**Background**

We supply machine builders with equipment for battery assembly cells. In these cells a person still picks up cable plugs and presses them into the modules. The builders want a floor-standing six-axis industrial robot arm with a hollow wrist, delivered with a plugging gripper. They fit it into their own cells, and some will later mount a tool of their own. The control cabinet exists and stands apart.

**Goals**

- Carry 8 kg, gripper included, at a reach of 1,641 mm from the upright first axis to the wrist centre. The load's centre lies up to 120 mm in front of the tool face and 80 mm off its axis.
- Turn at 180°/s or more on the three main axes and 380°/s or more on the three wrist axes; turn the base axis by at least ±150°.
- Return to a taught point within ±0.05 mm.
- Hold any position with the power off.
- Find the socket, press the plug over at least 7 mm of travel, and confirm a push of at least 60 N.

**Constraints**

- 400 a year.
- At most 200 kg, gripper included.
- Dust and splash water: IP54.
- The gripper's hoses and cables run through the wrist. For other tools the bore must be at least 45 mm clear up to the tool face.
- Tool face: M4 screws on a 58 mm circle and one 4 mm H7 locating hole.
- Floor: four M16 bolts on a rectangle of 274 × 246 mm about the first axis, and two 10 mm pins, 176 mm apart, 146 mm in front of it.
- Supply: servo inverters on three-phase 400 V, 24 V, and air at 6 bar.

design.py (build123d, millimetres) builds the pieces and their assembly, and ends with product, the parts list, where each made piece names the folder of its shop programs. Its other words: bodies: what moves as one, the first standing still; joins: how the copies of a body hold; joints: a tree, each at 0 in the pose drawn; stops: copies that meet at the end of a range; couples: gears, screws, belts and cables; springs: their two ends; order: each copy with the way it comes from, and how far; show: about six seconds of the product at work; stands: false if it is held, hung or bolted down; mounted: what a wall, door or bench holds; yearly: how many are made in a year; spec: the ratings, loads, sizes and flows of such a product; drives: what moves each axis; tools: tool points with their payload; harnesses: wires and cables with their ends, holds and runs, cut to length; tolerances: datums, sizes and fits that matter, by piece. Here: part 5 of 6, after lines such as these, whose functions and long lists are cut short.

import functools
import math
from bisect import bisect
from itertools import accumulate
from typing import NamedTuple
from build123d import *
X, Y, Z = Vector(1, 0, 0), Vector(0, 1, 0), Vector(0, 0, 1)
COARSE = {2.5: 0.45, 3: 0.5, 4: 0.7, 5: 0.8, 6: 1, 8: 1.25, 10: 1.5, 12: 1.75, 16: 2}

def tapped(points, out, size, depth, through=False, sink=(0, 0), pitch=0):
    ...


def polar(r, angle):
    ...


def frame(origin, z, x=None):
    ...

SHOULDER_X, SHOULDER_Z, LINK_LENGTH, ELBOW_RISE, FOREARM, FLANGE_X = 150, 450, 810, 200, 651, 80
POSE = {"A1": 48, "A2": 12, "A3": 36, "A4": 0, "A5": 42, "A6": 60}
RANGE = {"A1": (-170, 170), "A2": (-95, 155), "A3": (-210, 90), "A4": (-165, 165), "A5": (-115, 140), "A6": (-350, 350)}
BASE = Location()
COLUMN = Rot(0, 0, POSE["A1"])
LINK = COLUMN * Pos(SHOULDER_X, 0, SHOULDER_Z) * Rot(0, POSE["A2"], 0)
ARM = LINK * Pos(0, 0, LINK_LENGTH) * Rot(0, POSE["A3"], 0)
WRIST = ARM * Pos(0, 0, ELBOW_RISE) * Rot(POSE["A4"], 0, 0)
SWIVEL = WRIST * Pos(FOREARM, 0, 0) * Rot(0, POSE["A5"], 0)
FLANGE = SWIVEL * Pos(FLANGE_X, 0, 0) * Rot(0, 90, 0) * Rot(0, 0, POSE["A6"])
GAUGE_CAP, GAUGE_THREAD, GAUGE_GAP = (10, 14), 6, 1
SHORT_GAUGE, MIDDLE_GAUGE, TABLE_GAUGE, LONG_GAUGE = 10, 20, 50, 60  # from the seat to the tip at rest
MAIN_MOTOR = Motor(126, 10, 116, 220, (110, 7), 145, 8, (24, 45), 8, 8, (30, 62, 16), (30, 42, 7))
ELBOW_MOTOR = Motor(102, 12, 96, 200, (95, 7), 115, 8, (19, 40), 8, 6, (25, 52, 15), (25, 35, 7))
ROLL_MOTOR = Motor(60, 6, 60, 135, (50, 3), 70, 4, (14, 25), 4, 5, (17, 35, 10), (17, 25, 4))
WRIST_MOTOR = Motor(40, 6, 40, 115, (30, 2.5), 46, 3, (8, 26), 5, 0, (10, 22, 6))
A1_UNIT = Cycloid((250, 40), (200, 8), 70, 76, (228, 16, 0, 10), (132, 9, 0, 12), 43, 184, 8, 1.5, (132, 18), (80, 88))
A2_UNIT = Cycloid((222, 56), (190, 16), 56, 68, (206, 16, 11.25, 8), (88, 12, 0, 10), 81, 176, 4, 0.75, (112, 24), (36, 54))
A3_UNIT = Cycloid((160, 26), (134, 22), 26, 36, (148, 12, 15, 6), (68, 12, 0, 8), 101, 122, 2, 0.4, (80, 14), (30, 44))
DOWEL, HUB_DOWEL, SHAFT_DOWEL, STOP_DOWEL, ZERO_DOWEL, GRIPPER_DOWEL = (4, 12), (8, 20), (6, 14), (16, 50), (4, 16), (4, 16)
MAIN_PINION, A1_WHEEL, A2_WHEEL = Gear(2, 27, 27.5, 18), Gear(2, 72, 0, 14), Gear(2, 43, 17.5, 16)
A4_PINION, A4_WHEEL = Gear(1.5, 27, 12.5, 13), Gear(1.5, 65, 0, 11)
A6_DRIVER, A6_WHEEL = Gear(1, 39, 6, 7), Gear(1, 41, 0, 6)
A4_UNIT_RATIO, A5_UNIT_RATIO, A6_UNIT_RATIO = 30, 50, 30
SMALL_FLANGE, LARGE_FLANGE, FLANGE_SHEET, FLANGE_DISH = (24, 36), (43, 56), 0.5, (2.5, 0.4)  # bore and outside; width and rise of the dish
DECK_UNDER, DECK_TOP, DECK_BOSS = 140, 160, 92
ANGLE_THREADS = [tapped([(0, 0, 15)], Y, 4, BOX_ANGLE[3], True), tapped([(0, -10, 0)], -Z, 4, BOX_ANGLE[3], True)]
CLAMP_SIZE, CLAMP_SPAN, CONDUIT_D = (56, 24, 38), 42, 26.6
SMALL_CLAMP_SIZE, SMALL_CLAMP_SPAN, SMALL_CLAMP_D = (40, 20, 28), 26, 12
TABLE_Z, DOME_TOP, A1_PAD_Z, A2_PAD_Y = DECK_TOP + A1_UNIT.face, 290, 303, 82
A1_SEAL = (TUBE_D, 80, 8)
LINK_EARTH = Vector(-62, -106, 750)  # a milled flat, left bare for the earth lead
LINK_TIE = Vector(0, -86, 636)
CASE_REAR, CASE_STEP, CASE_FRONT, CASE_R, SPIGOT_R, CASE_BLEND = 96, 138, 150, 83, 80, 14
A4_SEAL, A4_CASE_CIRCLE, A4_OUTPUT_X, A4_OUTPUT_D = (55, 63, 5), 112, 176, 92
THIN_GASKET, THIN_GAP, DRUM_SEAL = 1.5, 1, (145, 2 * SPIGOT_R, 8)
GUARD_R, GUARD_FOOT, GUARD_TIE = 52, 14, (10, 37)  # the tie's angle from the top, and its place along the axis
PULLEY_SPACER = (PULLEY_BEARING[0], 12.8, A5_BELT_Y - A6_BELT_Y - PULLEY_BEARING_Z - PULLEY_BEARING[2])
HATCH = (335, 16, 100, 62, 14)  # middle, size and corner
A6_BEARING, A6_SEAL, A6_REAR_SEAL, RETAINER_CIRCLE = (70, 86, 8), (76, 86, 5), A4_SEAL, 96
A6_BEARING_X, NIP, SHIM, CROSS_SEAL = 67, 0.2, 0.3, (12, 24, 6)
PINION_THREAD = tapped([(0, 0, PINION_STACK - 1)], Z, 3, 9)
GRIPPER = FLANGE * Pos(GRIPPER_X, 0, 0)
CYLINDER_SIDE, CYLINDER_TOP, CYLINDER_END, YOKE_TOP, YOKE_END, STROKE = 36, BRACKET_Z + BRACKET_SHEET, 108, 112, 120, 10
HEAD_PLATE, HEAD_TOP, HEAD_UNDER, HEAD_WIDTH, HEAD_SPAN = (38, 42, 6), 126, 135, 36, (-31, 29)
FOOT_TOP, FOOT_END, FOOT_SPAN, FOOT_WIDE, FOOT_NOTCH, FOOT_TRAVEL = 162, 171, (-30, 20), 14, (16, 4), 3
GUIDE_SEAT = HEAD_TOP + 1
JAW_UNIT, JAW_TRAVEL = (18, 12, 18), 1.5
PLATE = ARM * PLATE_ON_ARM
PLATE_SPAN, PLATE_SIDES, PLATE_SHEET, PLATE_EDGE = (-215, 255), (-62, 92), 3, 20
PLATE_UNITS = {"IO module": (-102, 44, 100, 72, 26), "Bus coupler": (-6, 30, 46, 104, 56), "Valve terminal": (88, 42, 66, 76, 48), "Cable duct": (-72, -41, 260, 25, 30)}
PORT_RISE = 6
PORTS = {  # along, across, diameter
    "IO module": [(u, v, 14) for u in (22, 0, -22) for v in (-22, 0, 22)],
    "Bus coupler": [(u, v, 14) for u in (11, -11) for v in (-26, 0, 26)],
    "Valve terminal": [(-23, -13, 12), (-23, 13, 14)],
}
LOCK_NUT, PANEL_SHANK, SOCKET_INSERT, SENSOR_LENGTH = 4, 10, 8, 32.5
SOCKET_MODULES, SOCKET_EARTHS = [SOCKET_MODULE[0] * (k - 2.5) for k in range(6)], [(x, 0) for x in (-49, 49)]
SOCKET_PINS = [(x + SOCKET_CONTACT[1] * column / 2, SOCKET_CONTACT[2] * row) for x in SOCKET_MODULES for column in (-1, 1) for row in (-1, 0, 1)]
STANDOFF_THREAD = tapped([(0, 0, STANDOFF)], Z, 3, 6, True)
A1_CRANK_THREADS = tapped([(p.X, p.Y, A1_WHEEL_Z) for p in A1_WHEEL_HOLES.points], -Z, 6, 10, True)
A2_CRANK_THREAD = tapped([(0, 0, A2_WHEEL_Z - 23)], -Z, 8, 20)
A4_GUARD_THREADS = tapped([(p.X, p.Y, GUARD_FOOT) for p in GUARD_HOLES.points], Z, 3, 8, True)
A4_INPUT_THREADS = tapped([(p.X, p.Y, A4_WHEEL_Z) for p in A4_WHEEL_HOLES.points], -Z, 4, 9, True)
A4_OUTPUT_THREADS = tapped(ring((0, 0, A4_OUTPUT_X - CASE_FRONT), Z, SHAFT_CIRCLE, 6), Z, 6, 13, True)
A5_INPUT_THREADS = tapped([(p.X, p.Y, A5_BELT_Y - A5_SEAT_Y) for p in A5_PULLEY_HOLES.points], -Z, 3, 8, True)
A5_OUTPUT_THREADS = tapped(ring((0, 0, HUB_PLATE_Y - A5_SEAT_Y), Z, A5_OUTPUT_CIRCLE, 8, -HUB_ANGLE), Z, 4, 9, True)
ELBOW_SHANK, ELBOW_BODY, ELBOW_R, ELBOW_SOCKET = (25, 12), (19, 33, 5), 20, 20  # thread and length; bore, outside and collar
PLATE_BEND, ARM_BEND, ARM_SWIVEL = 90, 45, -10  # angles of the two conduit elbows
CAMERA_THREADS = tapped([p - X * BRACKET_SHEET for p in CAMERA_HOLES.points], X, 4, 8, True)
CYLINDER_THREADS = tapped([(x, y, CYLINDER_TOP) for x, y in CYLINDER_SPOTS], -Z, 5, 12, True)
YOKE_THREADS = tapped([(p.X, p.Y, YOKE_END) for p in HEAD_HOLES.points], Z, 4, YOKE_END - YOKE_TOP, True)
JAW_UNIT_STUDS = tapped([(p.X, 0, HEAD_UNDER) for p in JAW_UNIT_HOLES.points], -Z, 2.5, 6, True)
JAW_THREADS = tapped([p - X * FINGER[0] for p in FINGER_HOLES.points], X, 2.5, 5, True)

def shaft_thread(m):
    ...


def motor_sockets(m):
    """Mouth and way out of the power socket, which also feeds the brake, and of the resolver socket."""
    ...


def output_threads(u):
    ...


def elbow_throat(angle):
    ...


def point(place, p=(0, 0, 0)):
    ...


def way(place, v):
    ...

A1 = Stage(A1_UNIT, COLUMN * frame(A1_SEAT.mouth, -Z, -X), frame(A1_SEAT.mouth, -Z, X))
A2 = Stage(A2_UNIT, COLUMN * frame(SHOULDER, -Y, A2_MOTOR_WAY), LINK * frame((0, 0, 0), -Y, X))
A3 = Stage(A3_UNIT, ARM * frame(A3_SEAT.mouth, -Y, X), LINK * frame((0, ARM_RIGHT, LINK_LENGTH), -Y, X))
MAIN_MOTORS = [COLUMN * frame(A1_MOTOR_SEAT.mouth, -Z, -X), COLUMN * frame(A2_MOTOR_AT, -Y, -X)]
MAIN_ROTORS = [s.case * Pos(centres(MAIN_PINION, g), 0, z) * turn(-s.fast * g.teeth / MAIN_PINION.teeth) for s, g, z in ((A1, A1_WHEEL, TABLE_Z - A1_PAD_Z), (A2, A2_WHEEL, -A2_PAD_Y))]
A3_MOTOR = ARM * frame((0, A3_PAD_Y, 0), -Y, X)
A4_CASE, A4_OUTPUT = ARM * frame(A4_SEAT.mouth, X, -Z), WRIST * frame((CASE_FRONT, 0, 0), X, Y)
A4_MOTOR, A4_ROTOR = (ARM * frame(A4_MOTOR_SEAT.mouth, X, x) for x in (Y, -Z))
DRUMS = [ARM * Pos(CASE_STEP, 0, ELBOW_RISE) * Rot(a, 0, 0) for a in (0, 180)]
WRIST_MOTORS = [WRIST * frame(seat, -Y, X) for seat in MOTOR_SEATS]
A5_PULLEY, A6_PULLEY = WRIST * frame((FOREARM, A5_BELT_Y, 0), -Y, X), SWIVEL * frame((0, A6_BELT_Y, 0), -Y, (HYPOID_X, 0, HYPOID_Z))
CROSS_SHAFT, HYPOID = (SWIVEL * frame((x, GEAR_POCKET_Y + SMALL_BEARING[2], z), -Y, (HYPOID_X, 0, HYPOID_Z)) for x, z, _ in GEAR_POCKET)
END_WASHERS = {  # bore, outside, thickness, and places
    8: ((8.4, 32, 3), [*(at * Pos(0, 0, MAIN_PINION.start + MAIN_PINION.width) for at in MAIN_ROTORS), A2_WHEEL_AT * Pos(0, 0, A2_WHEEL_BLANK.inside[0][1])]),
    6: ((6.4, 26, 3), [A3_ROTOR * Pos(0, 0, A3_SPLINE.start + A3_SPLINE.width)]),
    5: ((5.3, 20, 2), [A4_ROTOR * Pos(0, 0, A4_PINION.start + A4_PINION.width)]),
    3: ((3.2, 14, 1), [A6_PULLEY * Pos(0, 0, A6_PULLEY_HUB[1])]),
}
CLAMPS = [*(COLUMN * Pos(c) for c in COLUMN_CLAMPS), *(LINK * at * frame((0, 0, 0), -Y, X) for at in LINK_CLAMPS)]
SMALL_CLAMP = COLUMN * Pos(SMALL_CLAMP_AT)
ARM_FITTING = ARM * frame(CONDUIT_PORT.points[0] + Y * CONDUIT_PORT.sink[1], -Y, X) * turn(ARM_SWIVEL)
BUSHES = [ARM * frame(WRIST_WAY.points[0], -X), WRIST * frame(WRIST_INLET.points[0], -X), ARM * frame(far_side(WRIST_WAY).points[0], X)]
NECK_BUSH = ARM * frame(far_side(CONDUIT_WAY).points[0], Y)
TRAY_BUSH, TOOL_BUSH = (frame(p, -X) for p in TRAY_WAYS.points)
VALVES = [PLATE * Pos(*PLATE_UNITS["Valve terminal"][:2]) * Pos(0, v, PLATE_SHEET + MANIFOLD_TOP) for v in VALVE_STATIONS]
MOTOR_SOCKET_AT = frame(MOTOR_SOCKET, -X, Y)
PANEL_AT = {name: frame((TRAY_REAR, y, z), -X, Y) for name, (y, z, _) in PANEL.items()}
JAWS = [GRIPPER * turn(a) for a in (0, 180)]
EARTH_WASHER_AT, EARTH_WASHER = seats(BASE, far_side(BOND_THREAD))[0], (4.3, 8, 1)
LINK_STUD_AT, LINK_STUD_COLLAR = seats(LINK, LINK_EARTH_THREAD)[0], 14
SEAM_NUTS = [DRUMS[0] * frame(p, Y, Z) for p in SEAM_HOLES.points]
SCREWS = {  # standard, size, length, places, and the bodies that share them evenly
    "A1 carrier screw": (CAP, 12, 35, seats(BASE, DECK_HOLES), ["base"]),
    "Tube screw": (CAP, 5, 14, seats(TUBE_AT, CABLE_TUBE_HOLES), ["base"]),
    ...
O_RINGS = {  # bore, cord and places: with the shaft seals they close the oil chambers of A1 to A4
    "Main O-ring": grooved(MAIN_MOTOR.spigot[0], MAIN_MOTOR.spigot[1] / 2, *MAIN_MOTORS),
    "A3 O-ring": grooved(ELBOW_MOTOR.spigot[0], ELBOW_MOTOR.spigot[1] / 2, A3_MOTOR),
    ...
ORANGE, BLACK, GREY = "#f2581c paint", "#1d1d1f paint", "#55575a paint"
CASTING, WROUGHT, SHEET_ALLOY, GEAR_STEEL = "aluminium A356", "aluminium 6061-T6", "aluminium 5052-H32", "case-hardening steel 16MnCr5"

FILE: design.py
MADE = [
    ("ductile iron", BLACK, ["Base"]),
    (CASTING, ORANGE, ["Column", "Link arm", "Arm housing", "Wrist body", "Belt cover", "Swivel housing"]),  # the foundry tempers them to T6 before machining
    ("ABS", ORANGE, ["Wrist hood"]),
    ("ABS", "#232528 plastic", ["Drum half", "Coil guard"]),
    ("acetal (POM)", "#f2581c plastic", ["Cable liner"]),
    (GEAR_STEEL, "steel", ["Main pinion", "A1 wheel", "A2 wheel", "A3 input shaft", "A4 pinion", "A4 wheel", "A6 wheel", "Cross shaft"]),
    ("steel C45", "blackened steel", ["Cable tube", "Hollow shaft", "Tool flange", "Pressure foot", "Pinion cap", "Pinion sleeve"]),
    ("structural steel S355", "blackened steel", ["Stop pin", "Wrist clamp ring"]),
    ("structural steel S355", ORANGE, ["A2 clamp ring", "A3 clamp ring"]),
    (WROUGHT, "aluminium", ["Motor pulley", "A5 pulley", "A6 pulley"]),
    (WROUGHT, ORANGE, ["Hub plate", "Bearing retainer", "Drum end plate"]),
    (WROUGHT, GREY, ["Flange adapter", "Gripper head"]),
    (WROUGHT, "#77735f paint", ["Spacer"]),
    (WROUGHT, BLACK, ["Head plate"]),
    ("steel DC01", BLACK, ["Connector tray", "Box wall", "Box cover", "Cable pan"]),
    ("mild steel S235", "zinc steel", ["Motor plate"]),
    ("stainless steel 304", "stainless steel", ["Finger"]),
    (SHEET_ALLOY, "aluminium", ["Valve plate"]),
    ("mild steel S235", BLACK, ["Camera bracket"]),
    ("spring steel", "blackened steel", ["Press spring"]),
    ("foam", "black rubber", ["Hood gasket"]),  # closed-cell EPDM, self-adhesive
    ("FR4", "green plastic", ["Resolver board"]),
]
pieces = {name: {"folder": name.lower().replace(" ", "_"), "material": material, "finish": finish} for material, finish, names in MADE for name in names}
pieces |= {name: {"bought": f"{standard} M{size}x{length}"} for name, (standard, size, length, _, _) in SCREWS.items()}
for name in ("A2 case screw", "A3 case screw", "A2 carrier screw", "A3 carrier screw"):  # painted with the arm
    pieces[name]["finish"] = ORANGE
for name in ("Cover screw", "Nose screw"):
    pieces[name]["finish"] = "zinc steel"
for name in ("Motor pulley", "A5 pulley", "A6 pulley"):  # the collar is rolled over the flange
    pieces[name]["set"] = True


def female(*patterns):
    return [{"male": False, "d": h.d, "pitch": h.pitch, "from": p, "to": p - h.out * h.depth} for h in patterns for p in h.points]


def male(d, length, pitch=0, start=0):
    return [{"male": True, "d": d, "pitch": pitch or COARSE[d], "from": [0, 0, start], "to": [0, 0, start - length]}]


def buy(name, what, grams, finish="steel", material="steel", threads=()):
    pieces[name] = {"bought": what, "grams": grams, "finish": finish, "material": material} | ({"threads": threads} if threads else {})


MOTOR_SHARES = {"case": (0.27, BLACK), "stator": (0.36, "copper"), "rotor": (0.2, "steel"), "brake": (0.11, "blackened steel"), "resolver": (0.02, "brass"), "bearing": (0.02, "steel")}
for name, m, what, holds, grams in (("Main", MAIN_MOTOR, "2 kW 7 N m", 13, 11500), ("A3", ELBOW_MOTOR, "1 kW 3 N m", 4.5, 6200),
                                    ("A4", ROLL_MOTOR, "300 W 0.64 N m", 1.3, 1700), ("Wrist", WRIST_MOTOR, "150 W 0.4 N m, up to 6000 rpm,", 0.4, 750)):
    what = f"AC servo motor {what} 400 V, flange {m.flange}, with {'shaft seal, ' * bool(m.seal)}resolver and 24 V brake of {holds} N m"
    for part, (share, finish) in MOTOR_SHARES.items():
        buy(f"{name} motor {part}", what, round(grams * share), finish, threads=female(shaft_thread(m)) if part == "rotor" and m.end_screw else ())
    if m.seal:
        buy(f"{name} motor seal", what, 6, "black rubber", "rubber FKM")
for name, u, grams, input_threads in (("A1", A1_UNIT, 19500, [A1_CRANK_THREADS]), ("A2", A2_UNIT, 16200, [A2_CRANK_THREAD]), ("A3", A3_UNIT, 6300, [])):
    what = f"cycloidal reducer {u.lobes}:1, {u.flange[0]} mm case, with main bearings and seal, " + {"A1": "for peaks of 1000 N m", "A2": "RV-80E class, rated 784 N m, 1960 N m at start and stop", "A3": "for peaks of 450 N m"}[name]
    buy(f"{name} reducer case", what, round(0.35 * grams), "steel" if u is A1_UNIT else ORANGE)
    buy(f"{name} reducer carrier", what, round(0.28 * grams), threads=female(output_threads(u)))
    buy(f"{name} eccentric shaft", what, round(0.08 * grams), threads=female(*input_threads))
    buy(f"{name} cycloid disc", what, round(0.12 * grams))
    buy(f"{name} main bearing", what, round(0.024 * grams))
    buy(f"{name} output seal", what, round(0.002 * grams), "black rubber", "rubber FKM")
for name, what, grams, output, drive in (("A4", f"hollow strain wave reducer {A4_UNIT_RATIO}:1, bore 50, for peaks of 50 N m", 2600, A4_OUTPUT_THREADS, A4_INPUT_THREADS),
                                         ("A5", f"hollow strain wave reducer {A5_UNIT_RATIO}:1, size 20 flat, sealed on both sides, for peaks of 40 N m", 680, A5_OUTPUT_THREADS, A5_INPUT_THREADS)):
    buy(f"{name} circular spline", what, round(0.34 * grams), threads=female(A4_GUARD_THREADS) if name == "A4" else ())
    buy(f"{name} flexspline", what, round(0.3 * grams), threads=female(output))
    buy(f"{name} wave generator", what, round(0.16 * grams), threads=female(drive))
    buy(f"{name} crossed roller bearing", what, round(0.03 * grams))
    buy(f"{name} input bearing", what, round(0.04 * grams))
    buy(f"{name} output seal", what, round(0.003 * grams), "black rubber", "rubber FKM")
pieces["A5 input seal"] = dict(pieces["A5 output seal"])
buy("Hypoid pinion", f"hypoid gearbox set {A6_UNIT_RATIO}:1, bore 50, for peaks of 20 N m", 16, threads=female(PINION_THREAD))
buy("Hypoid crown", f"hypoid gearbox set {A6_UNIT_RATIO}:1, bore 50, for peaks of 20 N m", 290)
for name, size in (("Tube seal", A1_SEAL), ("A4 rear seal", A4_SEAL), ("A6 front seal", A6_SEAL), ("A6 rear seal", A6_REAR_SEAL), ("Cross shaft seal", CROSS_SEAL)):  # the A6 front seal is made to order
    buy(name, "radial shaft seal {}x{}x{}".format(*size), 8, "black rubber", "rubber FKM")
for side in ("inner", "outer"):
    buy(f"A6 bearing {side}", "crossed roller bearing RA7008, 70x86x8", 50)
    buy(f"Pinion bearing {side}", "angular contact ball bearing 708 A DB, 8x22x7, of a pair matched back to back, C 3.3 kN, C0 1.5 kN", 3.5 if side == "inner" else 8.5)
    buy(f"Pulley bearing {side}", "sealed ball bearing 6800-2RS C3, 10x19x5", 2.5)
    pieces[f"Small bearing {side}"] = {"bought": "BEARING 688"}
for size, ((bore, outside, thick), _) in END_WASHERS.items():
    buy(f"End washer M{size}", f"shaft end washer {bore}x{outside}x{thick}", round(0.006 * outside**2 * thick))
for size in (16, 20, 25):
    buy(f"Lock nut M{size}", f"lock nut M{size}x1.5", 6, "nickel", "brass", female(tapped([(0, 0, LOCK_NUT)], Z, size, LOCK_NUT, pitch=1.5)))
pieces |= {name: {"bought": f"ORING {bore}x{cord}"} for name, (bore, cord, _) in O_RINGS.items()}
pieces |= {name: {"bought": what} for name, what in (("Set screw", "ISO4026 M4x6"), ("Unit stud", "STUD M4x15"), ("Unit nut", "ISO10511 M4"), ("Seam nut", "ISO10511 M3"), ("Link earth nut", "ISO7040 M5"), ("Sensor nut", "ISO4035 M4x0.5"))}
pieces |= {name: {"bought": "ISO2338 {}x{}".format(*size)} for name, size in (("Dowel", DOWEL), ("Hub dowel", HUB_DOWEL), ("Shaft dowel", SHAFT_DOWEL), ("A5 stop pin", STOP_DOWEL), ("A5 zero pin", ZERO_DOWEL), ("Gripper dowel", GRIPPER_DOWEL))}
buy("A5 belt", "toothed belt HTD 635-5M-9", 23, "black rubber", "rubber CR")
buy("A6 belt", "toothed belt HTD 790-5M-9", 28, "black rubber", "rubber CR")
buy("Tension washer", "conical washer DIN 6796 for M4, pressed flat", 0.4, "blackened steel")
buy("Earth lock washer", "serrated lock washer DIN 6798 A 4.3", 0.2, "zinc steel")
buy("Key", "parallel key DIN 6885 A 3x3x6", 0.4)
buy("Pinion key", "parallel key 2x2x5, round ends", 0.2)
buy("Pulley shim", "spacer ring {}x{}x{}".format(*PULLEY_SPACER), 1.4)
for name, (bore, outside), grams in (("Small pulley flange", SMALL_FLANGE, 2.2), ("Large pulley flange", LARGE_FLANGE, 4)):
    buy(name, f"dished flange for timing pulleys {bore}x{outside}x{FLANGE_SHEET}", grams, "zinc steel")
for name, size, grams in (("Pinion shim", "8x12", 0.15), ("Preload shim", "18x21.8", 0.3), ("Crown shim", "70x76", 1.7)):
    buy(name, f"shim ring {size}x{SHIM}, from a set of 0.1 to 0.5", grams, "brass", "brass")
buy("Standoff", "spacer bolt M3x8, male and female", 1.4, "brass", "brass", male(3, 4) + female(STANDOFF_THREAD))
buy("Motor socket", "heavy-duty panel connector size 24B, Han-Modular frame with two earth terminals and six Han E Protect modules 09 14 006 3041 of 6 contacts, 830 V 16 A", 380, "#9a9da0 paint", "aluminium")
buy("Box gasket", "self-adhesive EPDM foam strip 4x3, 400 long", 1, "black rubber", "foam")
buy("Floor gasket", "self-adhesive EPDM foam strip 4x3, 120 long", 0.3, "black rubber", "foam")
buy("Pad gasket", "self-adhesive EPDM foam ring 78x98x6", 2.5, "black rubber", "foam")
buy("Cover gasket", "self-adhesive EPDM foam strip 4x3, 1100 long", 2.6, "black rubber", "foam")
buy("Drum gasket", "self-adhesive EPDM foam strip 3x3, 128 long", 0.2, "black rubber", "foam")
buy("Liner gasket", "self-adhesive EPDM foam ring 50x55x1.5", 0.1, "black rubber", "foam")
buy("Drum seal", "radial shaft seal {}x{}x{}".format(*DRUM_SEAL), 30, "black rubber", "rubber NBR")
buy("Box angle", "mounting angle 16x21x12 with two M4 threads", 8, "zinc steel", threads=female(*ANGLE_THREADS))
buy("Data socket", "M17 panel socket, 4 contacts, thread M20x1.5", 45, "nickel", "brass", male(20, PANEL_SHANK, 1.5))
for name, what in (("Panel socket", "M12 panel plug, A-coded, 4 pins"), ("Bus socket", "M12 panel socket, D-coded, 4 contacts"), ("Probe socket", "M8 panel socket, 3 contacts")):  # no lead fits another's socket
    buy(name, f"{what}, thread M16x1.5", 20, "nickel", "brass", male(16, PANEL_SHANK, 1.5))
buy("Air inlet", "bulkhead push-in fitting for 6 mm tube, M16x1.5", 25, "nickel", "brass", male(16, PANEL_SHANK, 1.5))
buy("Earth stud", "earth stud M8 with collar", 18, "brass", "brass", male(8, 12))
buy("Link earth stud", "earth stud M5 with collar", 16, "brass", "brass", male(5, 9) + male(5, -10, start=LINK_STUD_COLLAR))
buy("A1 buffer", "polyurethane buffer sleeve 23x32x44, 90 Shore A", 20, "#e9e2d2 plastic", "TPU")
buy("A2 buffer", "polyurethane stop buffer 32x20, domed, on a steel stud M8", 34, "#efe8dc plastic", threads=male(8, 12))
buy("A3 buffer", "polyurethane stop buffer 36x18x18 on a steel plate, for two M4", 28, "#efe8dc plastic")
buy("A5 buffer", "polyurethane buffer sleeve 15x32x18, 90 Shore A", 13, "#e9e2d2 plastic", "TPU")
buy("Oil plug", "magnetic screw plug DIN 908 M10x1 with seal", 8, "zinc steel", threads=male(10, 8, 1))
buy("Drain plug", "taper screw plug DIN 906 M10x1", 4, "blackened steel", threads=male(10, 8, 1))
buy("Grease plug", "screw plug M6 with seal", 3, ORANGE, threads=male(6, 6))
for name, length in (("Gauge cartridge", SHORT_GAUGE), ("Column gauge cartridge", MIDDLE_GAUGE), ("Table gauge cartridge", TABLE_GAUGE), ("Arm gauge cartridge", LONG_GAUGE)):
    buy(name, f"zeroing gauge cartridge M6, oil-tight, reach {length}, pin stroke 4, with cap", 7 + length // 10, "black plastic", threads=male(GAUGE_THREAD, GAUGE_THREAD))
buy("Core cap", "ribbed closure cap for a 60 mm bore", 38, "#8d9094 rubber", "rubber EPDM")
for name, what, grams in (("Conduit clamp", "block clamp for corrugated conduit NW20", 19), ("Cable clamp", "block clamp 12 mm", 10)):
    buy(name, f"{what}, lower half", grams, "black plastic", "PA6")
    buy(f"{name} cap", f"{what}, upper half", grams, "black plastic", "PA6")
for name, angle in (("Conduit elbow", PLATE_BEND), ("Conduit fitting", ARM_BEND)):
    buy(name, f"{angle} degree swivel fitting for conduit NW20 with strain relief, M25x1.5", 32, "black plastic", "PA6", male(*ELBOW_SHANK, 1.5))
buy("Cable bush", "ribbed split cable grommet 10.5 for a 17 mm hole", 2, "black rubber", "rubber NBR")
buy("Tool line bush", "ribbed split cable grommet 12.5 for a 24 mm hole", 4, "black rubber", "rubber NBR")
buy("Tray bush", "ribbed split cable grommet 17 for a 24 mm hole", 3, "black rubber", "rubber NBR")
buy("Neck bush", "ribbed split cable grommet 14 for a 23.5 mm hole", 4, "black rubber", "rubber NBR")
for name, size, grams in (("Tube bush", "53 for a 58", 12), ("Swivel bush", "50 for a 56", 6), ("Flange bush", "20 for a 24", 2)):
    buy(name, f"round-mouthed cable bush {size} mm hole", grams, "black plastic", "PA6")
buy("IO module", "IO-Link hub IP67, 8 ports M12, 24 V 2 W", 220, "black plastic", "PA6")
buy("Bus coupler", "field bus coupler IP67 with switch and IO-Link master, 24 V 4 W", 380, "#d9d9d4 plastic", "PA6")
for name, grams, finish in (("Valve terminal", 280, "#aeb2b3 paint"), ("Valve", 25, "#d4d6d6 paint"), ("Valve solenoid", 20, BLACK)):
    buy(name, "valve terminal, four 5/2 valves, IO-Link, 24 V 2 W", grams, finish, "aluminium")
buy("Cable duct", "slotted wiring duct 25x30 with lid", 70, "#8b8683 plastic", "PVC")
buy("Camera", "2D vision sensor 45x45, Ethernet, 24 V 5 W", 130, BLACK, "aluminium", female(CAMERA_THREADS))
buy("Camera cap", "2D vision sensor 45x45, Ethernet, 24 V 5 W", 35, "#c4c7c9 paint", "aluminium")
buy("Cylinder barrel", "guided compact air cylinder ISO 21287, bore 20, stroke 10", 130, "aluminium", "aluminium", female(CYLINDER_THREADS))
buy("Cylinder piston", "guided compact air cylinder ISO 21287, bore 20, stroke 10", 60, "aluminium", "aluminium", female(YOKE_THREADS))
buy("Jaw unit", "parallel gripper, size 6, with a double-acting air cylinder", 18, BLACK, "aluminium", female(JAW_UNIT_STUDS))
buy("Base jaw", "parallel gripper, size 6, with a double-acting air cylinder", 3, threads=female(JAW_THREADS))
buy("Guide screw", "shoulder screw 5x35, M4", 8, threads=male(4, -8, start=FOOT_TOP - GUIDE_SEAT))
buy("End sensor", "inductive proximity sensor M4x0.5, range 1.5 mm, 24 V, with lead", 2.5, threads=male(4, -SENSOR_LENGTH, 0.5))
buy("Lock plunger", "spring plunger M4", 2, "blackened steel", threads=male(4, 10))


# ---- Bodies and joints
def copies(name, *numbers):
    return [f"{name}-{k}" for k in numbers]


def firsts(*names):
    return [f"{name}-1" for name in names]


def motor_fixed(name, k=1):
    return [f"{name} motor {part}-{k}" for part in ("case", "stator", "brake", "resolver", "seal") if f"{name} motor {part}" in pieces] + copies(f"{name} motor bearing", 2 * k - 1, 2 * k)


def cycloid_fixed(name):
    return firsts(f"{name} reducer case", f"{name} output seal") + copies(f"{name} main bearing", 1, 2)


def wave_fixed(name):
    return [f"{name} {part}-1" for part in ("circular spline", "crossed roller bearing", "input bearing", "input seal", "output seal") if f"{name} {part}" in pieces]


UNIT_STUD_COPIES, UNIT_NUT_COPIES = (copies(name, *range(1, 2 * len(PLATE_UNITS) + 1)) for name in ("Unit stud", "Unit nut"))
SEAM_NUT_COPIES = copies("Seam nut", *range(1, len(SEAM_NUTS) + 1))
VALVE_COPIES = [copy for name in ("Valve", "Valve solenoid") for copy in copies(name, *range(1, len(VALVES) + 1))]
bodies = {
    "base": firsts("Base", "A1 reducer carrier"),
    "column": [*firsts("Column", "Tube seal", "Stop pin", "A1 buffer", "Cable clamp", "Cable clamp cap", "A1 case O-ring", "A2 case O-ring"), *cycloid_fixed("A1"), *cycloid_fixed("A2"), *motor_fixed("Main", 1), *motor_fixed("Main", 2),
               *copies("Main O-ring", 1, 2), *copies("Oil plug", 1, 2, 3), *copies("Conduit clamp", 1, 2), *copies("Conduit clamp cap", 1, 2), *firsts("Table gauge cartridge", "Column gauge cartridge")],
    "link arm": [*firsts("Link arm", "A2 reducer carrier", "A3 reducer carrier", "Core cap", "A2 clamp ring", "A3 clamp ring", "Link earth stud", "Link earth nut"),
                 *copies("A2 buffer", 1, 2), *copies("A3 buffer", 1, 2), *copies("Hub dowel", 1, 2), *copies("Conduit clamp", 3, 4, 5), *copies("Conduit clamp cap", 3, 4, 5)],
    "arm": [*firsts("Arm housing", "A3 O-ring", "A4 O-ring", "A3 case O-ring", "A4 case O-ring", "A4 rear seal", "Coil guard", "Conduit elbow", "Conduit fitting", "Lock nut M25", "Cable bush", "Neck bush", "Valve plate", *PLATE_UNITS),
            *cycloid_fixed("A3"), *wave_fixed("A4"), *motor_fixed("A3"), *motor_fixed("A4"), *copies("Oil plug", 4, 5, 6, 7), *copies("Drum half", 1, 2), *copies("Drum gasket", 1, 2), "Drum seal-1",
            *copies("Arm gauge cartridge", 1, 2), "Cable bush-3", *VALVE_COPIES, *UNIT_STUD_COPIES, *UNIT_NUT_COPIES, *SEAM_NUT_COPIES],
    "wrist": [*firsts("Wrist body", "A4 flexspline", "Hollow shaft", "Drum end plate", "A5 belt", "A6 belt", "Belt cover", "Wrist hood", "Cable liner", "A5 stop pin", "A5 buffer", "A5 zero pin", "Cover gasket", "Hood gasket", "Liner gasket"),
              "Cable bush-2", *wave_fixed("A5"), *copies("Shaft dowel", 1, 2), *copies("Wrist clamp ring", 1, 2),
              *motor_fixed("Wrist", 1), *motor_fixed("Wrist", 2), *copies("Motor plate", 1, 2), *copies("Tension washer", *range(1, 9))],
    "swivel": [*firsts("Swivel housing", "Hub plate", "A5 flexspline", "A6 bearing outer", "Bearing retainer", "A6 front seal", "A6 rear seal", "Cross shaft seal", "Small bearing outer", "Preload shim", "Pinion sleeve", "Swivel bush"),
               *(copy for name in ("Dowel", "Pinion bearing outer", "Grease plug", "Gauge cartridge") for copy in copies(name, 1, 2))],
    "flange": [*firsts("Tool flange", "Hypoid crown", "A6 bearing inner", "Flange adapter", "Spacer", "Camera bracket", "Camera", "Camera cap", "Cylinder barrel", "Crown shim", "Flange bush"),
               *copies("Dowel", 3, 4), *copies("Gripper dowel", 1, 2, 3, 4)],
    "ram": [*firsts("Cylinder piston", "Head plate", "Gripper head", "Jaw unit", "End sensor", "Sensor nut", "Lock plunger"), *copies("Press spring", 1, 2), *copies("Gripper dowel", 5, 6)],
    "foot": ["Pressure foot-1", *copies("Guide screw", 1, 2)],
    "jaw 1": ["Base jaw-1", "Finger-1"],
    "jaw 2": ["Base jaw-2", "Finger-2"],
    "A1 input": firsts("A1 eccentric shaft", "A1 wheel"),
    "A1 rotor": firsts("Main motor rotor", "Main pinion", "End washer M8"),
    "A2 input": ["A2 eccentric shaft-1", "A2 wheel-1", "End washer M8-3"],
    "A2 rotor": ["Main motor rotor-2", "Main pinion-2", "End washer M8-2"],
    "A3 input": firsts("A3 eccentric shaft", "A3 motor rotor", "A3 input shaft", "End washer M6"),
    "A4 input": firsts("A4 wave generator", "A4 wheel"),
    "A4 rotor": firsts("A4 motor rotor", "A4 pinion", "End washer M5"),
    "A5 input": firsts("A5 wave generator", "A5 pulley", "Large pulley flange", "Pulley bearing outer"),
    "A5 rotor": firsts("Wrist motor rotor", "Motor pulley", "Small pulley flange", "Set screw"),
    "A6 input": [*firsts("Hypoid pinion", "Pinion key", "A6 wheel", "Pinion shim", "Pinion cap"), *copies("Pinion bearing inner", 1, 2)],
    "cross shaft": firsts("Cross shaft", "Key", "A6 pulley", "Pulley shim", "Pulley bearing inner", "Small bearing inner", "End washer M3") + ["Large pulley flange-2"],
    "A6 rotor": ["Wrist motor rotor-2", "Motor pulley-2", "Small pulley flange-2", "Set screw-2"],
}
for name, (_, _, _, places, owners) in SCREWS.items():
    for k in range(len(places)):
        bodies[owners[k * len(owners) // len(places)]].append(f"{name}-{k + 1}")


def hinge(name, on, moves, place, axis=Z):
    limits = {"range": [end - POSE[name] for end in RANGE[name]]} if name in RANGE else {}
    return {"name": name, "type": "hinge", "on": on, "moves": moves, "at": point(place), "axis": way(place, axis)} | limits


def slide(name, on, axis, travel):
    return {"name": name, "type": "slide", "on": on, "moves": name, "at": point(GRIPPER, (0, 0, HEAD_TOP)), "axis": way(GRIPPER, axis), "range": [0, travel]}


# The ranges are the controller's. Just beyond them A1, A2 and A3 meet buffers, and A5 its stop pin.
joints = [hinge("A1", "base", "column", COLUMN), hinge("A2", "column", "link arm", LINK, Y), hinge("A3", "link arm", "arm", ARM, Y),
          hinge("A4", "arm", "wrist", A4_OUTPUT), hinge("A5", "wrist", "swivel", SWIVEL, Y), hinge("A6", "swivel", "flange", FLANGE),
          slide("ram", "flange", Z, STROKE), slide("foot", "ram", -Z, FOOT_TRAVEL), slide("jaw 1", "ram", -X, JAW_TRAVEL), slide("jaw 2", "ram", X, JAW_TRAVEL)]
couples = []


def follows(name, on, place, drive, between, **how):
    joints.append(hinge(name, on, name, place))
    couples.append({"follows": name, "drive": drive, "between": between} | how)


for name, stage, on, sense in (("A1", A1, "column", 1), ("A2", A2, "column", -1), ("A3", A3, "arm", 1)):
    follows(f"{name} input", on, stage.case, name, firsts(f"{name} eccentric shaft", f"{name} reducer carrier"), ratio=-sense * stage.unit.lobes, unit=True)
    for k, disc in enumerate(stage.discs, 1):
        bodies[f"{name} disc {k}"] = copies(f"{name} cycloid disc", k)
        follows(f"{name} disc {k}", f"{name} input", disc, f"{name} input", [f"{name} cycloid disc-{k}", f"{name} eccentric shaft-1"], ratio=-1 - 1 / stage.unit.lobes, unit=True)
follows("A1 rotor", "column", MAIN_ROTORS[0], "A1 input", ["Main pinion-1", "A1 wheel-1"], ratio=-A1_WHEEL.teeth / MAIN_PINION.teeth)
follows("A2 rotor", "column", MAIN_ROTORS[1], "A2 input", ["Main pinion-2", "A2 wheel-1"], ratio=-A2_WHEEL.teeth / MAIN_PINION.teeth)
follows("A4 input", "arm", A4_CASE, "A4", firsts("A4 wave generator", "A4 flexspline"), ratio=-A4_UNIT_RATIO, unit=True)
follows("A4 rotor", "arm", A4_ROTOR, "A4 input", firsts("A4 pinion", "A4 wheel"), ratio=-A4_WHEEL.teeth / A4_PINION.teeth)
follows("A5 input", "wrist", A5_PULLEY, "A5", firsts("A5 wave generator", "A5 flexspline"), ratio=A5_UNIT_RATIO, unit=True)
follows("A5 rotor", "wrist", WRIST_MOTORS[0], "A5 input", ["Motor pulley-1", "A5 pulley-1"], belt="A5 belt-1")
follows("A6 input", "swivel", HYPOID, "A6", firsts("Hypoid pinion", "Hypoid crown"), ratio=A6_UNIT_RATIO, unit=True)
follows("cross shaft", "swivel", CROSS_SHAFT, "A6 input", firsts("Cross shaft", "A6 wheel"), ratio=-A6_WHEEL.teeth / A6_DRIVER.teeth)
follows("A6 rotor", "wrist", WRIST_MOTORS[1], "cross shaft", ["Motor pulley-2", "A6 pulley-1"], belt="A6 belt-1")  # it also turns 1.6 times A5's angle to keep A6 still

joins = [[f"{a}", f"{b}-1", "press"] for a, b in (
    ("Tube seal-1", "Column"), ("A4 rear seal-1", "Arm housing"), ("A6 front seal-1", "Bearing retainer"), ("A6 rear seal-1", "Swivel housing"), ("Core cap-1", "Link arm"),
    ("Cable bush-1", "Arm housing"), ("Cable bush-2", "Wrist body"), ("Flange bush-1", "Flange adapter"),
    ("Neck bush-1", "Arm housing"), *((bush, wall) for bush in ("Tray bush-1", "Tool line bush-1") for wall in ("Box wall", "Connector tray")),
    ("Dowel-1", "Swivel housing"), ("Dowel-2", "Swivel housing"), ("Dowel-3", "Flange adapter"), ("Pulley bearing outer-1", "A5 pulley"),
    ("Small bearing outer-1", "Swivel housing"), ("Cross shaft seal-1", "Hub plate"), ("Swivel bush-1", "Swivel housing"),
    ("Cable bush-3", "Arm housing"), ("Stop pin-1", "Column"), ("A1 buffer-1", "Stop pin"), ("A5 stop pin-1", "Wrist body"), ("Tube bush-1", "Cable tube"), ("Tube bush-2", "Cable tube"),
    ("A5 buffer-1", "A5 stop pin"), ("A5 zero pin-1", "Wrist body"), ("Shaft dowel-1", "Hollow shaft"), ("Shaft dowel-2", "Hollow shaft"), ("Dowel-4", "Tool flange"),
    ("Hub dowel-1", "Link arm"), ("Hub dowel-2", "Link arm"), *((f"Gripper dowel-{k}", "Spacer" if k < 5 else "Gripper head") for k in range(1, 7)))]
joins += [[copy, "Valve plate-1", "press"] for copy in UNIT_STUD_COPIES] + [["Box gasket-1", "Connector tray-1", "glue"], ["Box gasket-2", "Box wall-1", "glue"]]
joins += [[copy, "Connector tray-1", "glue"] for copy in copies("Floor gasket", 1, 2)] + [["Pad gasket-1", "Base-1", "glue"]]
joins += [["Cover gasket-1", "Wrist body-1", "glue"], ["Hood gasket-1", "Wrist body-1", "glue"], ["Liner gasket-1", "Hollow shaft-1", "glue"], *([f"Drum gasket-{k}", f"Drum half-{k}", "glue"] for k in (1, 2))]
joins += [["Drum seal-1", half, "press"] for half in copies("Drum half", 1, 2)]
joins += [[f"Motor pulley-{k}", f"Small pulley flange-{k}", "stake"] for k in (1, 2)] + [["A5 pulley-1", "Large pulley flange-1", "stake"], ["A6 pulley-1", "Large pulley flange-2", "stake"]]


# ---- Order of assembly
def put(names, place=None, side=Z, travel=100):
    return {"put": [names] if isinstance(names, str) else names} | ({"from": way(place, side), "travel": travel} if place else {})

def led_in(names, place, *moves):
    return put(names) | {"path": [way(place, move) for move in moves]}


def fix(name, first=1, last=None):
    """Screws of one pattern go in along their own axis."""
    _, _, length, places, _ = SCREWS[name]
    return put(copies(name, *range(first, (last or len(places)) + 1)), places[first - 1], Z, length + 20)


def group(name, *steps):
    return {"group": name, "steps": list(steps)}


def motor_unit(name, k=1):
    return motor_fixed(name, k) + copies(f"{name} motor rotor", k)


def cycloid_unit(name):
    return cycloid_fixed(name) + firsts(f"{name} reducer carrier", f"{name} eccentric shaft") + copies(f"{name} cycloid disc", 1, 2)


def wave_unit(name):
    return wave_fixed(name) + firsts(f"{name} flexspline", f"{name} wave generator")


def rings(name, k=1):
    return [f"{name} inner-{k}", f"{name} outer-{k}"]


def main_drive(k):
    at = MAIN_MOTORS[k - 1]
    return [group(f"main drive {k}", put(motor_unit("Main", k)), put(f"Main O-ring-{k}", at), put(f"Main pinion-{k}", at), put(f"End washer M8-{k}", at), fix("End screw M8", k, k)),
            put(f"@main drive {k}", at, -Z, 300), fix("Main motor screw", 4 * k - 3, 4 * k)]


def wrist_drive(k):
    at = WRIST_MOTORS[k - 1]
    return [group(f"motor pulley {k}", put(f"Small pulley flange-{k}"), put(f"Motor pulley-{k}", at, -Z)),
            group(f"wrist drive {k}", put(motor_unit("Wrist", k)), put(f"Motor plate-{k}", at), fix("Wrist motor screw", 4 * k - 3, 4 * k), put(f"@motor pulley {k}", at), put(f"Set screw-{k}", at, X)),
            put(f"@wrist drive {k}", at, Z, 200), put(copies("Tension washer", *range(4 * k - 3, 4 * k + 1)), at), fix("Tension screw", 4 * k - 3, 4 * k)]


order = [
    group("A1 gear", put(cycloid_unit("A1")), put("A1 case O-ring-1", BASE), put("A1 wheel-1", BASE), fix("A1 wheel screw")),
    group("foot", put("Base-1"), put("Drain O-ring-1", BASE), put("Drain plug-1", BASE, -Y)),
    group("tube", put("Cable tube-1"), put("Tube O-ring-1", BASE, Z, 150), put("Tube bush-1", BASE, -Z)),
    group("turntable", put("Column-1"), put("Tube seal-1", BASE, -Z), put("@A1 gear", BASE, -Z), fix("A1 case screw"), put("Stop pin-1", BASE, -Z), put("A1 buffer-1", BASE, -Z),
          put("@foot", BASE, -Z), fix("A1 carrier screw"), put("@tube", BASE, -Z, 320), fix("Tube screw"), put("Tube bush-2", BASE, Z, 30)),
    put("@turntable"),
    group("tray", put("Connector tray-1"), put("Earth lock washer-1", EARTH_WASHER_AT, Z, 20), fix("Earth screw"), put(copies("Box angle", 1, 2, 3, 4), BASE, Z, 150), fix("Angle screw"),
          put("Floor gasket-1", BASE, Y), put("Floor gasket-2", BASE, -Y)),
    put("Pad gasket-1", BASE, -X), put("Box wall-1", BASE, -X), fix("Wall screw"), put("@tray", BASE, -X), fix("Tray screw"),
    put(copies("Standoff", 1, 2, 3, 4), BASE, Z, 150), put("Resolver board-1", BASE, Z, 150), fix("Board screw"),
    put(firsts("Motor socket", "Data socket", "Air inlet", "Panel socket", "Bus socket", "Probe socket"), BASE, -X), fix("Socket screw"), put("Earth stud-1", BASE),
    {"put": ["Lock nut M20-1", *copies("Lock nut M16", 1, 2, 3, 4)], "path": [[25, 0, 0], [0, 0, 120]]},
    put(["Oil plug-1", "Table gauge cartridge-1"], BASE, Z, 300),
    group("A2 gear", put(cycloid_unit("A2")), put("A2 case O-ring-1", COLUMN, Y), put("A2 wheel-1", COLUMN, Y), put("End washer M8-3", COLUMN, Y), fix("End screw M8", 3, 3)),
    put("@A2 gear", COLUMN, -Y, 250), fix("A2 case screw"), put([*copies("Oil plug", 2, 3), "Column gauge cartridge-1"], COLUMN, Y), *main_drive(1), *main_drive(2),
    group("link", put("Link arm-1"), put(["A2 buffer-1", "A3 buffer-1"], LINK, X), fix("Buffer screw", 1, 2), put(["A2 buffer-2", "A3 buffer-2"], LINK, -X), fix("Buffer screw", 3, 4),
          put(["Core cap-1", *copies("Hub dowel", 1, 2)], LINK, Y), put("Link earth stud-1", LINK, -X), put("Link earth nut-1", LINK, -X)),
    put("@link", LINK, -Y, 200), put("A2 clamp ring-1", LINK, -Y), fix("A2 carrier screw"),
    group("A3 gear", put(cycloid_unit("A3")), put("A3 case O-ring-1", ARM, Y)),
    group("A4 gear", put(wave_unit("A4")), put("A4 case O-ring-1", ARM, -X), put("A4 wheel-1", ARM, -X), fix("A4 wheel screw")),
    group("A4 drive", put(motor_unit("A4")), put("A4 O-ring-1", ARM, X), put("A4 pinion-1", ARM, X), put("End washer M5-1", ARM, X), fix("End screw M5")),
    group("A3 drive", put(motor_unit("A3")), put("A3 O-ring-1", ARM, -Y), put("A3 input shaft-1", ARM, -Y), put("End washer M6-1", ARM, -Y), fix("End screw M6")),
    group("shaft", put("Hollow shaft-1"), put("Shaft dowel-1", ARM, -X), put(["Shaft dowel-2", "Liner gasket-1"], ARM, X)),
    group("arm", put("Arm housing-1"), put("@A3 gear", ARM, -Y), fix("A3 case screw"), put("@A4 gear", ARM, X), fix("A4 case screw"), put("Coil guard-1", ARM, X), fix("Guard screw"),
          put([*copies("Oil plug", 6, 7), "A4 rear seal-1"], ARM, -X), put("@A4 drive", ARM, -X), fix("A4 motor screw"), put("Arm gauge cartridge-2", ARM),
          put([*copies("Oil plug", 4, 5), "Arm gauge cartridge-1"], ARM, Y), put("@A3 drive", ARM, Y), fix("A3 motor screw"),
          put("Conduit fitting-1", ARM, -Y), put("@shaft", ARM, X), fix("Shaft screw")),
    put("@arm", ARM, Y, 200), put("A3 clamp ring-1", LINK, -Y), fix("A3 carrier screw"),
    group("wrist", put("Wrist body-1"), put("Drum end plate-1", WRIST, -X), fix("End plate screw"), put("Drum seal-1", WRIST, -X)),
    put("@wrist", WRIST, X), *(led_in(f"Wrist clamp ring-{k}", WRIST, X * 45, Z * (HATCH[1] + z), Y * 170) for k, z in ((1, -23), (2, 23))), fix("Wrist screw"),
    put("Cable liner-1", WRIST, X, 450), fix("Liner screw"), put(wave_unit("A5"), WRIST, -Y), fix("A5 case screw"), put(firsts("A5 stop pin", "A5 zero pin"), WRIST, Y), put("A5 buffer-1", WRIST, Y),
    put("Hub plate-1", WRIST, Y), fix("Hub screw"), put("Cross shaft seal-1", WRIST, Y), put("Gauge cartridge-1", SWIVEL),
    group("flange", put("Tool flange-1"), put("Dowel-4", FLANGE, -Z), put(rings("A6 bearing"), FLANGE, -Z), put("Crown shim-1", FLANGE, -Z), put("Hypoid crown-1", FLANGE, -Z), fix("Crown screw")),
    group("pinion", put("Hypoid pinion-1"), put("Pinion shim-1", HYPOID), put(rings("Pinion bearing"), HYPOID), put(rings("Pinion bearing", 2), HYPOID), put("Pinion key-1", HYPOID, X),
          put("Preload shim-1", HYPOID), put("Pinion sleeve-1", HYPOID)),
    group("swivel", put("Swivel housing-1"), put("A6 rear seal-1", FLANGE), put("@flange", FLANGE), put("Bearing retainer-1", FLANGE), fix("Retainer screw"), put("A6 front seal-1", FLANGE),
          put("@pinion", HYPOID), fix("Sleeve screw"), put("A6 wheel-1", HYPOID), put("Pinion cap-1", HYPOID), fix("Pinion screw"),
          put(rings("Small bearing"), HYPOID), put("Cross shaft-1", HYPOID), put(copies("Dowel", 1, 2), HYPOID), put(copies("Grease plug", 1, 2), SWIVEL),
          put("Gauge cartridge-2", SWIVEL, Y), put("Swivel bush-1", SWIVEL, -X)),
    put("@swivel", WRIST, Y, 150), fix("Cheek screw"), fix("Nose screw"),  # flange sealant under cheek, hub plate and retainer keeps the grease in
    group("A5 pulley", put("Large pulley flange-1"), put("A5 pulley-1", WRIST, -Y), put(rings("Pulley bearing"), WRIST, Y)),
    group("A6 pulley", put("Large pulley flange-2"), put("A6 pulley-1", WRIST, -Y)),
    # The belts are endless: each is hung on its motor pulley, the large pulley goes on inside its loop, and the motor is drawn back in its slots
    *wrist_drive(1), put("@A5 pulley", WRIST, -Y), fix("A5 pulley screw"), {"put": ["A5 belt-1"], "in_place": "wound"}, put("Pulley shim-1", WRIST, -Y),
    *wrist_drive(2), put("Key-1", CROSS_SHAFT, X), put("@A6 pulley", WRIST, -Y), put("End washer M3-1", WRIST, -Y), fix("End screw M3"), {"put": ["A6 belt-1"], "in_place": "wound"},
    group("plate", put("Valve plate-1"), put(UNIT_STUD_COPIES, PLATE, -Z), put("Conduit elbow-1", PLATE, -Z, 15), put("Lock nut M25-1", PLATE)),
    put("@plate", PLATE), fix("Plate screw"), put(firsts(*PLATE_UNITS) + VALVE_COPIES, PLATE), put(UNIT_NUT_COPIES, PLATE),
    # The harnesses are laid in the open clamps and through the bare holes; then the caps go on, and the split grommets are closed round them and pushed home
    put("Cable clamp-1", BASE, Z, 300), put(copies("Conduit clamp", 1, 2), COLUMN, -Y, 200), put(copies("Conduit clamp", 3, 4, 5), LINK, -Y),
    put("Cable clamp cap-1", BASE, Z, 300), fix("Small clamp screw"), led_in(copies("Conduit clamp cap", 1, 2), COLUMN, Z * 20, -Y * 200),
    fix("Clamp screw", 1, 3), led_in("Clamp screw-4", COLUMN, Z * 45, -Y * 200), put(copies("Conduit clamp cap", 3, 4, 5), LINK, -Y), fix("Clamp screw", 5, 10),
    led_in(["Tray bush-1", "Tool line bush-1"], BASE, -X * 25, Z * 120), put("Neck bush-1", ARM, Y), put("Cable bush-1", ARM, -X),
    led_in("Cable bush-3", ARM, X * 30, Y * 80), led_in("Cable bush-2", WRIST, -X * 30, Y * 80),
    group("spacer", put("Spacer-1"), put(copies("Gripper dowel", 1, 2), FLANGE, -Z), put(copies("Gripper dowel", 3, 4), FLANGE)),
    group("gripper", put("Camera bracket-1"), put(firsts("Camera", "Camera cap"), FLANGE, -X), fix("Camera screw"), put(firsts("Cylinder barrel", "Cylinder piston"), FLANGE),
          put("@spacer", FLANGE, -Z), put("Flange adapter-1", FLANGE, -Z), fix("Cylinder screw"), put("Dowel-3", FLANGE, -Z), put("Flange bush-1", FLANGE, Z, 13)),
    put("@gripper", FLANGE), fix("Adapter screw"),
    group("head", put("Gripper head-1"), put(["Jaw unit-1", *copies("Base jaw", 1, 2)], FLANGE), fix("Jaw unit screw"), put([*firsts("End sensor", "Lock plunger"), *copies("Press spring", 1, 2)], FLANGE),
          put("Sensor nut-1", FLANGE), put("Pressure foot-1", FLANGE), put(copies("Guide screw", 1, 2), FLANGE, -Z), put("Finger-1", JAWS[0], X), fix("Finger screw", 1, 2), put("Finger-2", JAWS[1], X), fix("Finger screw", 3, 4),
          put(copies("Gripper dowel", 5, 6), FLANGE, -Z), put("Head plate-1", FLANGE, -Z)),
    put("@head", FLANGE), fix("Head screw"),
    *(group(f"drum {k}", put(f"Drum half-{k}"), put(f"Drum gasket-{k}", at, -Y)) for k, at in enumerate(DRUMS, 1)),
    put("@drum 1", DRUMS[0], Y), fix("Drum screw", 1, 2), put("@drum 2", DRUMS[1], Y), fix("Drum screw", 3, 4), put(SEAM_NUT_COPIES, DRUMS[0], Y), fix("Seam screw"),
    put("Hood gasket-1", WRIST, Y), put("Wrist hood-1", WRIST, Y), fix("Hood screw"), put("Cover gasket-1", WRIST, -Y), put("Belt cover-1", WRIST, -Y), fix("Cover screw"),
    put(copies("Box gasket", 1, 2), BASE, Z, 150), put("Box cover-1", BASE, Z, 150), fix("Box screw", 1, 2), fix("Box screw", 3, 4),
    put("Cable pan-1", BASE, -Z, 20), fix("Pan screw"),  # the robot is built on a stand that is open below
]

# ---- Wiring. The drives, the supplies and the stop circuit are in the control cabinet, which is left out.
# Motor socket: six servo inverters, 3 x 400 V from a 565 V bus, each on an 830 V module of its own. A1 and A2 4.5 A (peak 13), A3 2.4 A (7), A4 0.9 A (2.7), A5 and A6 0.5 A (1.5), each with its earth.
# Motor socket: six brake outputs, 24 V; 0.8 A on A1 to A3, 0.3 A on A4 to A6. The two-channel stop circuit cuts the inverters and these outputs, and the brakes close.
# Data socket: 24 V 0.3 A for the resolver board, and its RS-485 line. The board makes 12, 5 and 3.3 V, excites and reads the six resolvers on J1 to J6, and the zeroing probe on J8.
# Supply socket: 24 V 1 A for the bus coupler, which feeds the IO module, the valves and the camera. Bus socket: its Ethernet. The end sensor is on the IO module.
# Air inlet: 6 bar to the valve terminal; one valve works the press cylinder, the other the jaws.
def plug(on, by, place, at, out, **more):
    return {"on": on, "by": by, "at": point(place, at), "out": way(place, out)} | more


def held(by, place, at, along, **more):
    return {"by": by, "at": point(place, at), "along": way(place, along)} | more


def tied(to, place, at, along):
    return {"tie": to, "at": point(place, at), "along": way(place, along)}


def in_clamp(k):
    return held(f"Conduit clamp-{k}", CLAMPS[k - 1], (0, 0, CLAMP_SIZE[2] / 2), Y, after=f"Clamp screw-{2 * k}")


def in_elbow(copy, place, angle):
    return held(copy, place * elbow_throat(angle), (0, 0, ELBOW_SOCKET - 5), Z)


def in_bush(copy, place):
    """A thin bundle is taped up to the grommet's bore"""
    return held(copy, place, (0, 0, -3), Z, after=copy)


def led(place, *points):
    return [point(place, p) for p in points]


def panel_lead(on, name, by="solder"):
    return plug(on, by, PANEL_AT[name], (0, 0, -PANEL_SHANK), -Z, fitted_in_place=True)


def port(name, k, by, angled=None):
    """An angled plug lets its cable out at that angle to the length of the plate."""
    (u, v, _, _, height), (du, dv, _) = PLATE_UNITS[name], PORTS[name][k]
    return plug(f"{name}-1", by, PLATE, (u + du, v + dv, PLATE_SHEET + height + PORT_RISE), Z) | ({} if angled is None else {"exit": way(PLATE, polar(1, angled))})


def covered(cover, *via):
    return {"via": list(via), "cover": cover}


def cable(kind, a, b, nets, colours, amps, pins=None):
    """Pin to like pin."""
    return {"kind": kind, "from": a, "to": b, "cores": [[net, str(pin), str(pin), colour, amps] for pin, net, colour in zip(pins or range(1, 9), nets, colours)]}


def hose(d, a, b):
    return {"kind": "blue PU hose", "d": d, "from": a, "to": b}


def in_drum(angle, r, x):
    """A place in the cable drum; its z runs round A4, its x along the axis."""
    return ARM * frame(Vector(x, *polar(r, angle)) + Z * ELBOW_RISE, (0, *polar(1, angle + 90)), X)


def base_loop(side, rise):
    """A loose bow in the hollow base, out to one side and then up the tube; its whole length takes the twist of A1."""
    return [(-110, 0.75 * side, 62), (-30, side, 30), (rise[0] + 15, rise[1] + 0.4 * side, 60), (*rise, DECK_UNDER), (*rise, TABLE_Z)]


def through_wrist(y, z):
    """From behind the A4 bore, along the beam and through the bushes of swivel and flange."""
    return [*led(WRIST, *((x, y, z) for x in (90, 300, 440)), (590, y, 20 + z)), *led(SWIVEL, (20, y, z)), *led(GRIPPER, (33, 0.7 * y, 5))]


MOTORS = [  # case, place, motor, power plug, resolver plug, phase wire, amps, brake amps
    *((f"Main motor case-{k}", at, MAIN_MOTOR, "M23 6", "M17 7", "1 mm2", 4.5, 0.8) for k, at in enumerate(MAIN_MOTORS, 1)),
    ("A3 motor case-1", A3_MOTOR, ELBOW_MOTOR, "M17 6", "M17 7", "0.75 mm2", 2.4, 0.8),
    ("A4 motor case-1", A4_MOTOR, ROLL_MOTOR, "M12 power 6", "M12 8", "AWG22", 0.9, 0.3),
    *((f"Wrist motor case-{k}", at, WRIST_MOTOR, "Mini-Fit 2x3", "Micro-Fit 2x4", "AWG22", 0.5, 0.3) for k, at in enumerate(WRIST_MOTORS, 1)),
]
SIGNAL_COLOURS, M12_COLOURS, ETHERNET = ("white", "brown", "green", "yellow", "grey", "pink", "screen"), ("brown", "white", "blue", "black"), ("yellow", "white", "orange", "blue")
A1_LOOP = 680  # free length from the tray to the column
LAID_AFTER = "Conduit clamp-3"
RESOLVER_CABLE = "6x0.14 screened robot cable"  # three twisted pairs; the screen goes over pin 7 of every plug to the earthed tray
motor_ends = {"X30": plug("Motor socket-1", "ferrule", MOTOR_SOCKET_AT, (0, 0, -SOCKET_INSERT), -Z, fitted_in_place=True,  # its crimped contacts click into the insert after threading
                          pins={str(k): point(MOTOR_SOCKET_AT, (*p, -SOCKET_INSERT)) for k, p in enumerate(SOCKET_PINS + SOCKET_EARTHS[1:], 1)}),
              "earth": plug("Link earth stud-1", "ring M5", LINK, LINK_EARTH - X * LINK_STUD_COLLAR, -Z, row=way(LINK, -X))}
wrist_ends, motor_wires, resolver_cables, wrist_wires, wrist_cables = {}, [], [], [], []
DRUM_PLUGS = {"P5": (66, 12), "P6": (67, 26.5), "S5": (GUARD_R + 6, 39), "S6": (GUARD_R + 6, 53)}  # here the wrist's harness parts from the main one: radius, and place along A4
for k, (case, place, m, power, signal, size, amps, brake) in enumerate(MOTORS, 1):
    in_wrist, label = m is WRIST_MOTOR, f"label A{k}"
    for name, pair_name, by, (mouth, out) in zip((f"M{k}", f"R{k}"), (f"P{k}", f"S{k}"), (power, signal), motor_sockets(m)):
        if in_wrist:  # crimped contacts pass the 17 mm holes of arm and wrist, and then click into their housings
            at = in_drum(30, DRUM_PLUGS[pair_name][0], CASE_FRONT + DRUM_PLUGS[pair_name][1])
            motor_ends[pair_name] = plug("Coil guard-1", by, at, (0, 0, 0), -Z, row=way(at, X), keyed=label, mates=f"Wrist motors.{pair_name}", fitted_in_place=True)
            wrist_ends[pair_name] = plug("Coil guard-1", by, at, (0, 0, 0), Z, row=way(at, X), keyed=label, mates=f"Motors.{pair_name}")
            wrist_ends[name] = plug(case, by, place, mouth, out, row=way(place, X), keyed=label, fitted_in_place=True)
        else:  # the shells of A3's and A4's plugs go on once their contacts are through the conduit elbow
            motor_ends[name] = plug(case, by, place, mouth, out, keyed=label, fitted_in_place=m is not MAIN_MOTOR)
    motor_ends[f"J{k}"] = {"board": "Resolver board-1", "ref": f"J{k}", "keyed": label}
    cores = [("U", size, "black", amps), ("V", size, "brown", amps), ("PE", size, "green-yellow", 0), ("BRAKE+", "AWG22", "red", brake), ("BRAKE-", "AWG22", "blue", brake), ("W", size, "grey", amps)]
    for pin, (net, wire, colour, load) in enumerate(cores, 1):
        end, kind = f"{'P' if in_wrist else 'M'}{k}.{pin}", f"{wire} PTFE 600 V {colour}"
        motor_wires.append([f"A{k} {net}", f"X30.{6 * k - 6 + pin}", end, kind, load])
        wrist_wires += [[f"A{k} {net}", end, f"M{k}.{pin}", kind, load]] * in_wrist
    nets = (f"EXC{(k + 2) // 3}_P", f"EXC{(k + 2) // 3}_N", f"COS{k}_P", f"COS{k}_N", f"SIN{k}_P", f"SIN{k}_N", "SCREEN")
    resolver_cables.append(cable(RESOLVER_CABLE, f"{'S' if in_wrist else 'R'}{k}", f"J{k}", nets, SIGNAL_COLOURS, 0.06))
    wrist_cables += [cable(RESOLVER_CABLE, f"S{k}", f"R{k}", nets, SIGNAL_COLOURS, 0.06)] * in_wrist
motor_wires.append(["PE", f"X30.{6 * len(MOTORS) + 1}", "earth", "2.5 mm2 PTFE 600 V green-yellow", 0])

harnesses = [
    {  # outside the closed housings the motor wires lie in conduit or in a closed hose, greased where it slides
        "name": "Motors", "after": LAID_AFTER, "ends": motor_ends, "wires": motor_wires, "cables": resolver_cables,
        "holds": {
            "tray": in_bush("Tray bush-1", TRAY_BUSH), "left": held("Cable clamp-1", SMALL_CLAMP, (0, 0, SMALL_CLAMP_SIZE[2] / 2), Y, after="Small clamp screw-1"),
            "column": in_clamp(1), "link": in_clamp(3), "elbow": in_clamp(5), "inside": tied("Link arm-1", LINK, LINK_TIE + Y * 8, X),
            "arm": in_elbow("Conduit fitting-1", ARM_FITTING, ARM_BEND), "neck": in_bush("Neck bush-1", NECK_BUSH),
            "case": in_bush("Cable bush-1", BUSHES[0]), "drum": in_bush("Cable bush-3", BUSHES[2]),
        },
        "runs": [
            ["X30", 105, "tray"], *([f"J{k}", length, "tray"] for k, length in enumerate((125, 105, 92, 88, 92, 102), 1)),
            covered("sleeve", "tray", A1_LOOP - 20, *base_loop(35, (-10, 8)), *led(COLUMN, (-12, 6, 290), (-20, 45, 322)), "left"),
            covered("conduit 7.5", "left", 330, *led(COLUMN, (-60, 170, 330), (-150, 170, 430)), "M1"), ["left", 355, *led(COLUMN, (-60, 170, 340), (-150, 160, 460)), "R1"],
            covered("conduit 7.5", "left", 185, *led(COLUMN, (-10, 190, 290)), "M2"), ["left", 220, *led(COLUMN, (-10, 220, 295)), "R2"],
            covered("sleeve", "tray", A1_LOOP, *base_loop(-60, (4, -10)), *led(COLUMN, (-4, -8, 290), (-14, -52, 325)), "column"),
            covered("conduit 20", "column", 680, *led(COLUMN, (30, -180, 320), (110, -215, 420)), *led(LINK, (-29, -200, 150)), "link", 300, "elbow"),
            covered("conduit 12", "link", 395, *led(LINK, (-5, -180, 430), (45, -172, 495), (80, -135, 560), (58, -84, 615)), "inside", 180, *led(LINK, (-70, -90, 660)), "earth"),
            covered("conduit 20", "elbow", 490, *led(LINK, (30, -220, 750), (140, -250, 775), (215, -165, 750)), "arm"),
            ["arm", 104, *led(ARM_FITTING, (2, 0, 14), (0, 0, -10)), "neck"],
            covered("conduit 7.5", "neck", 245, *led(ARM, (140, 100, 130), (100, 150, 150)), "M3"), ["neck", 270, *led(ARM, (140, 115, 120), (100, 180, 140)), "R3"],
            covered("conduit 7.5", "neck", 230, *led(ARM, (120, 100, 105), (60, 130, 128)), "M4"), ["neck", 270, *led(ARM, (120, 105, 100), (40, 138, 125)), "R4"],
            covered("sleeve", "neck", 220, *led(ARM, (110, 85, 95), (55, 70, 130)), "case", 48, "drum"),
            *(["drum", length, name] for name, length in zip(DRUM_PLUGS, (85, 90, 95, 100))),
        ],
    },
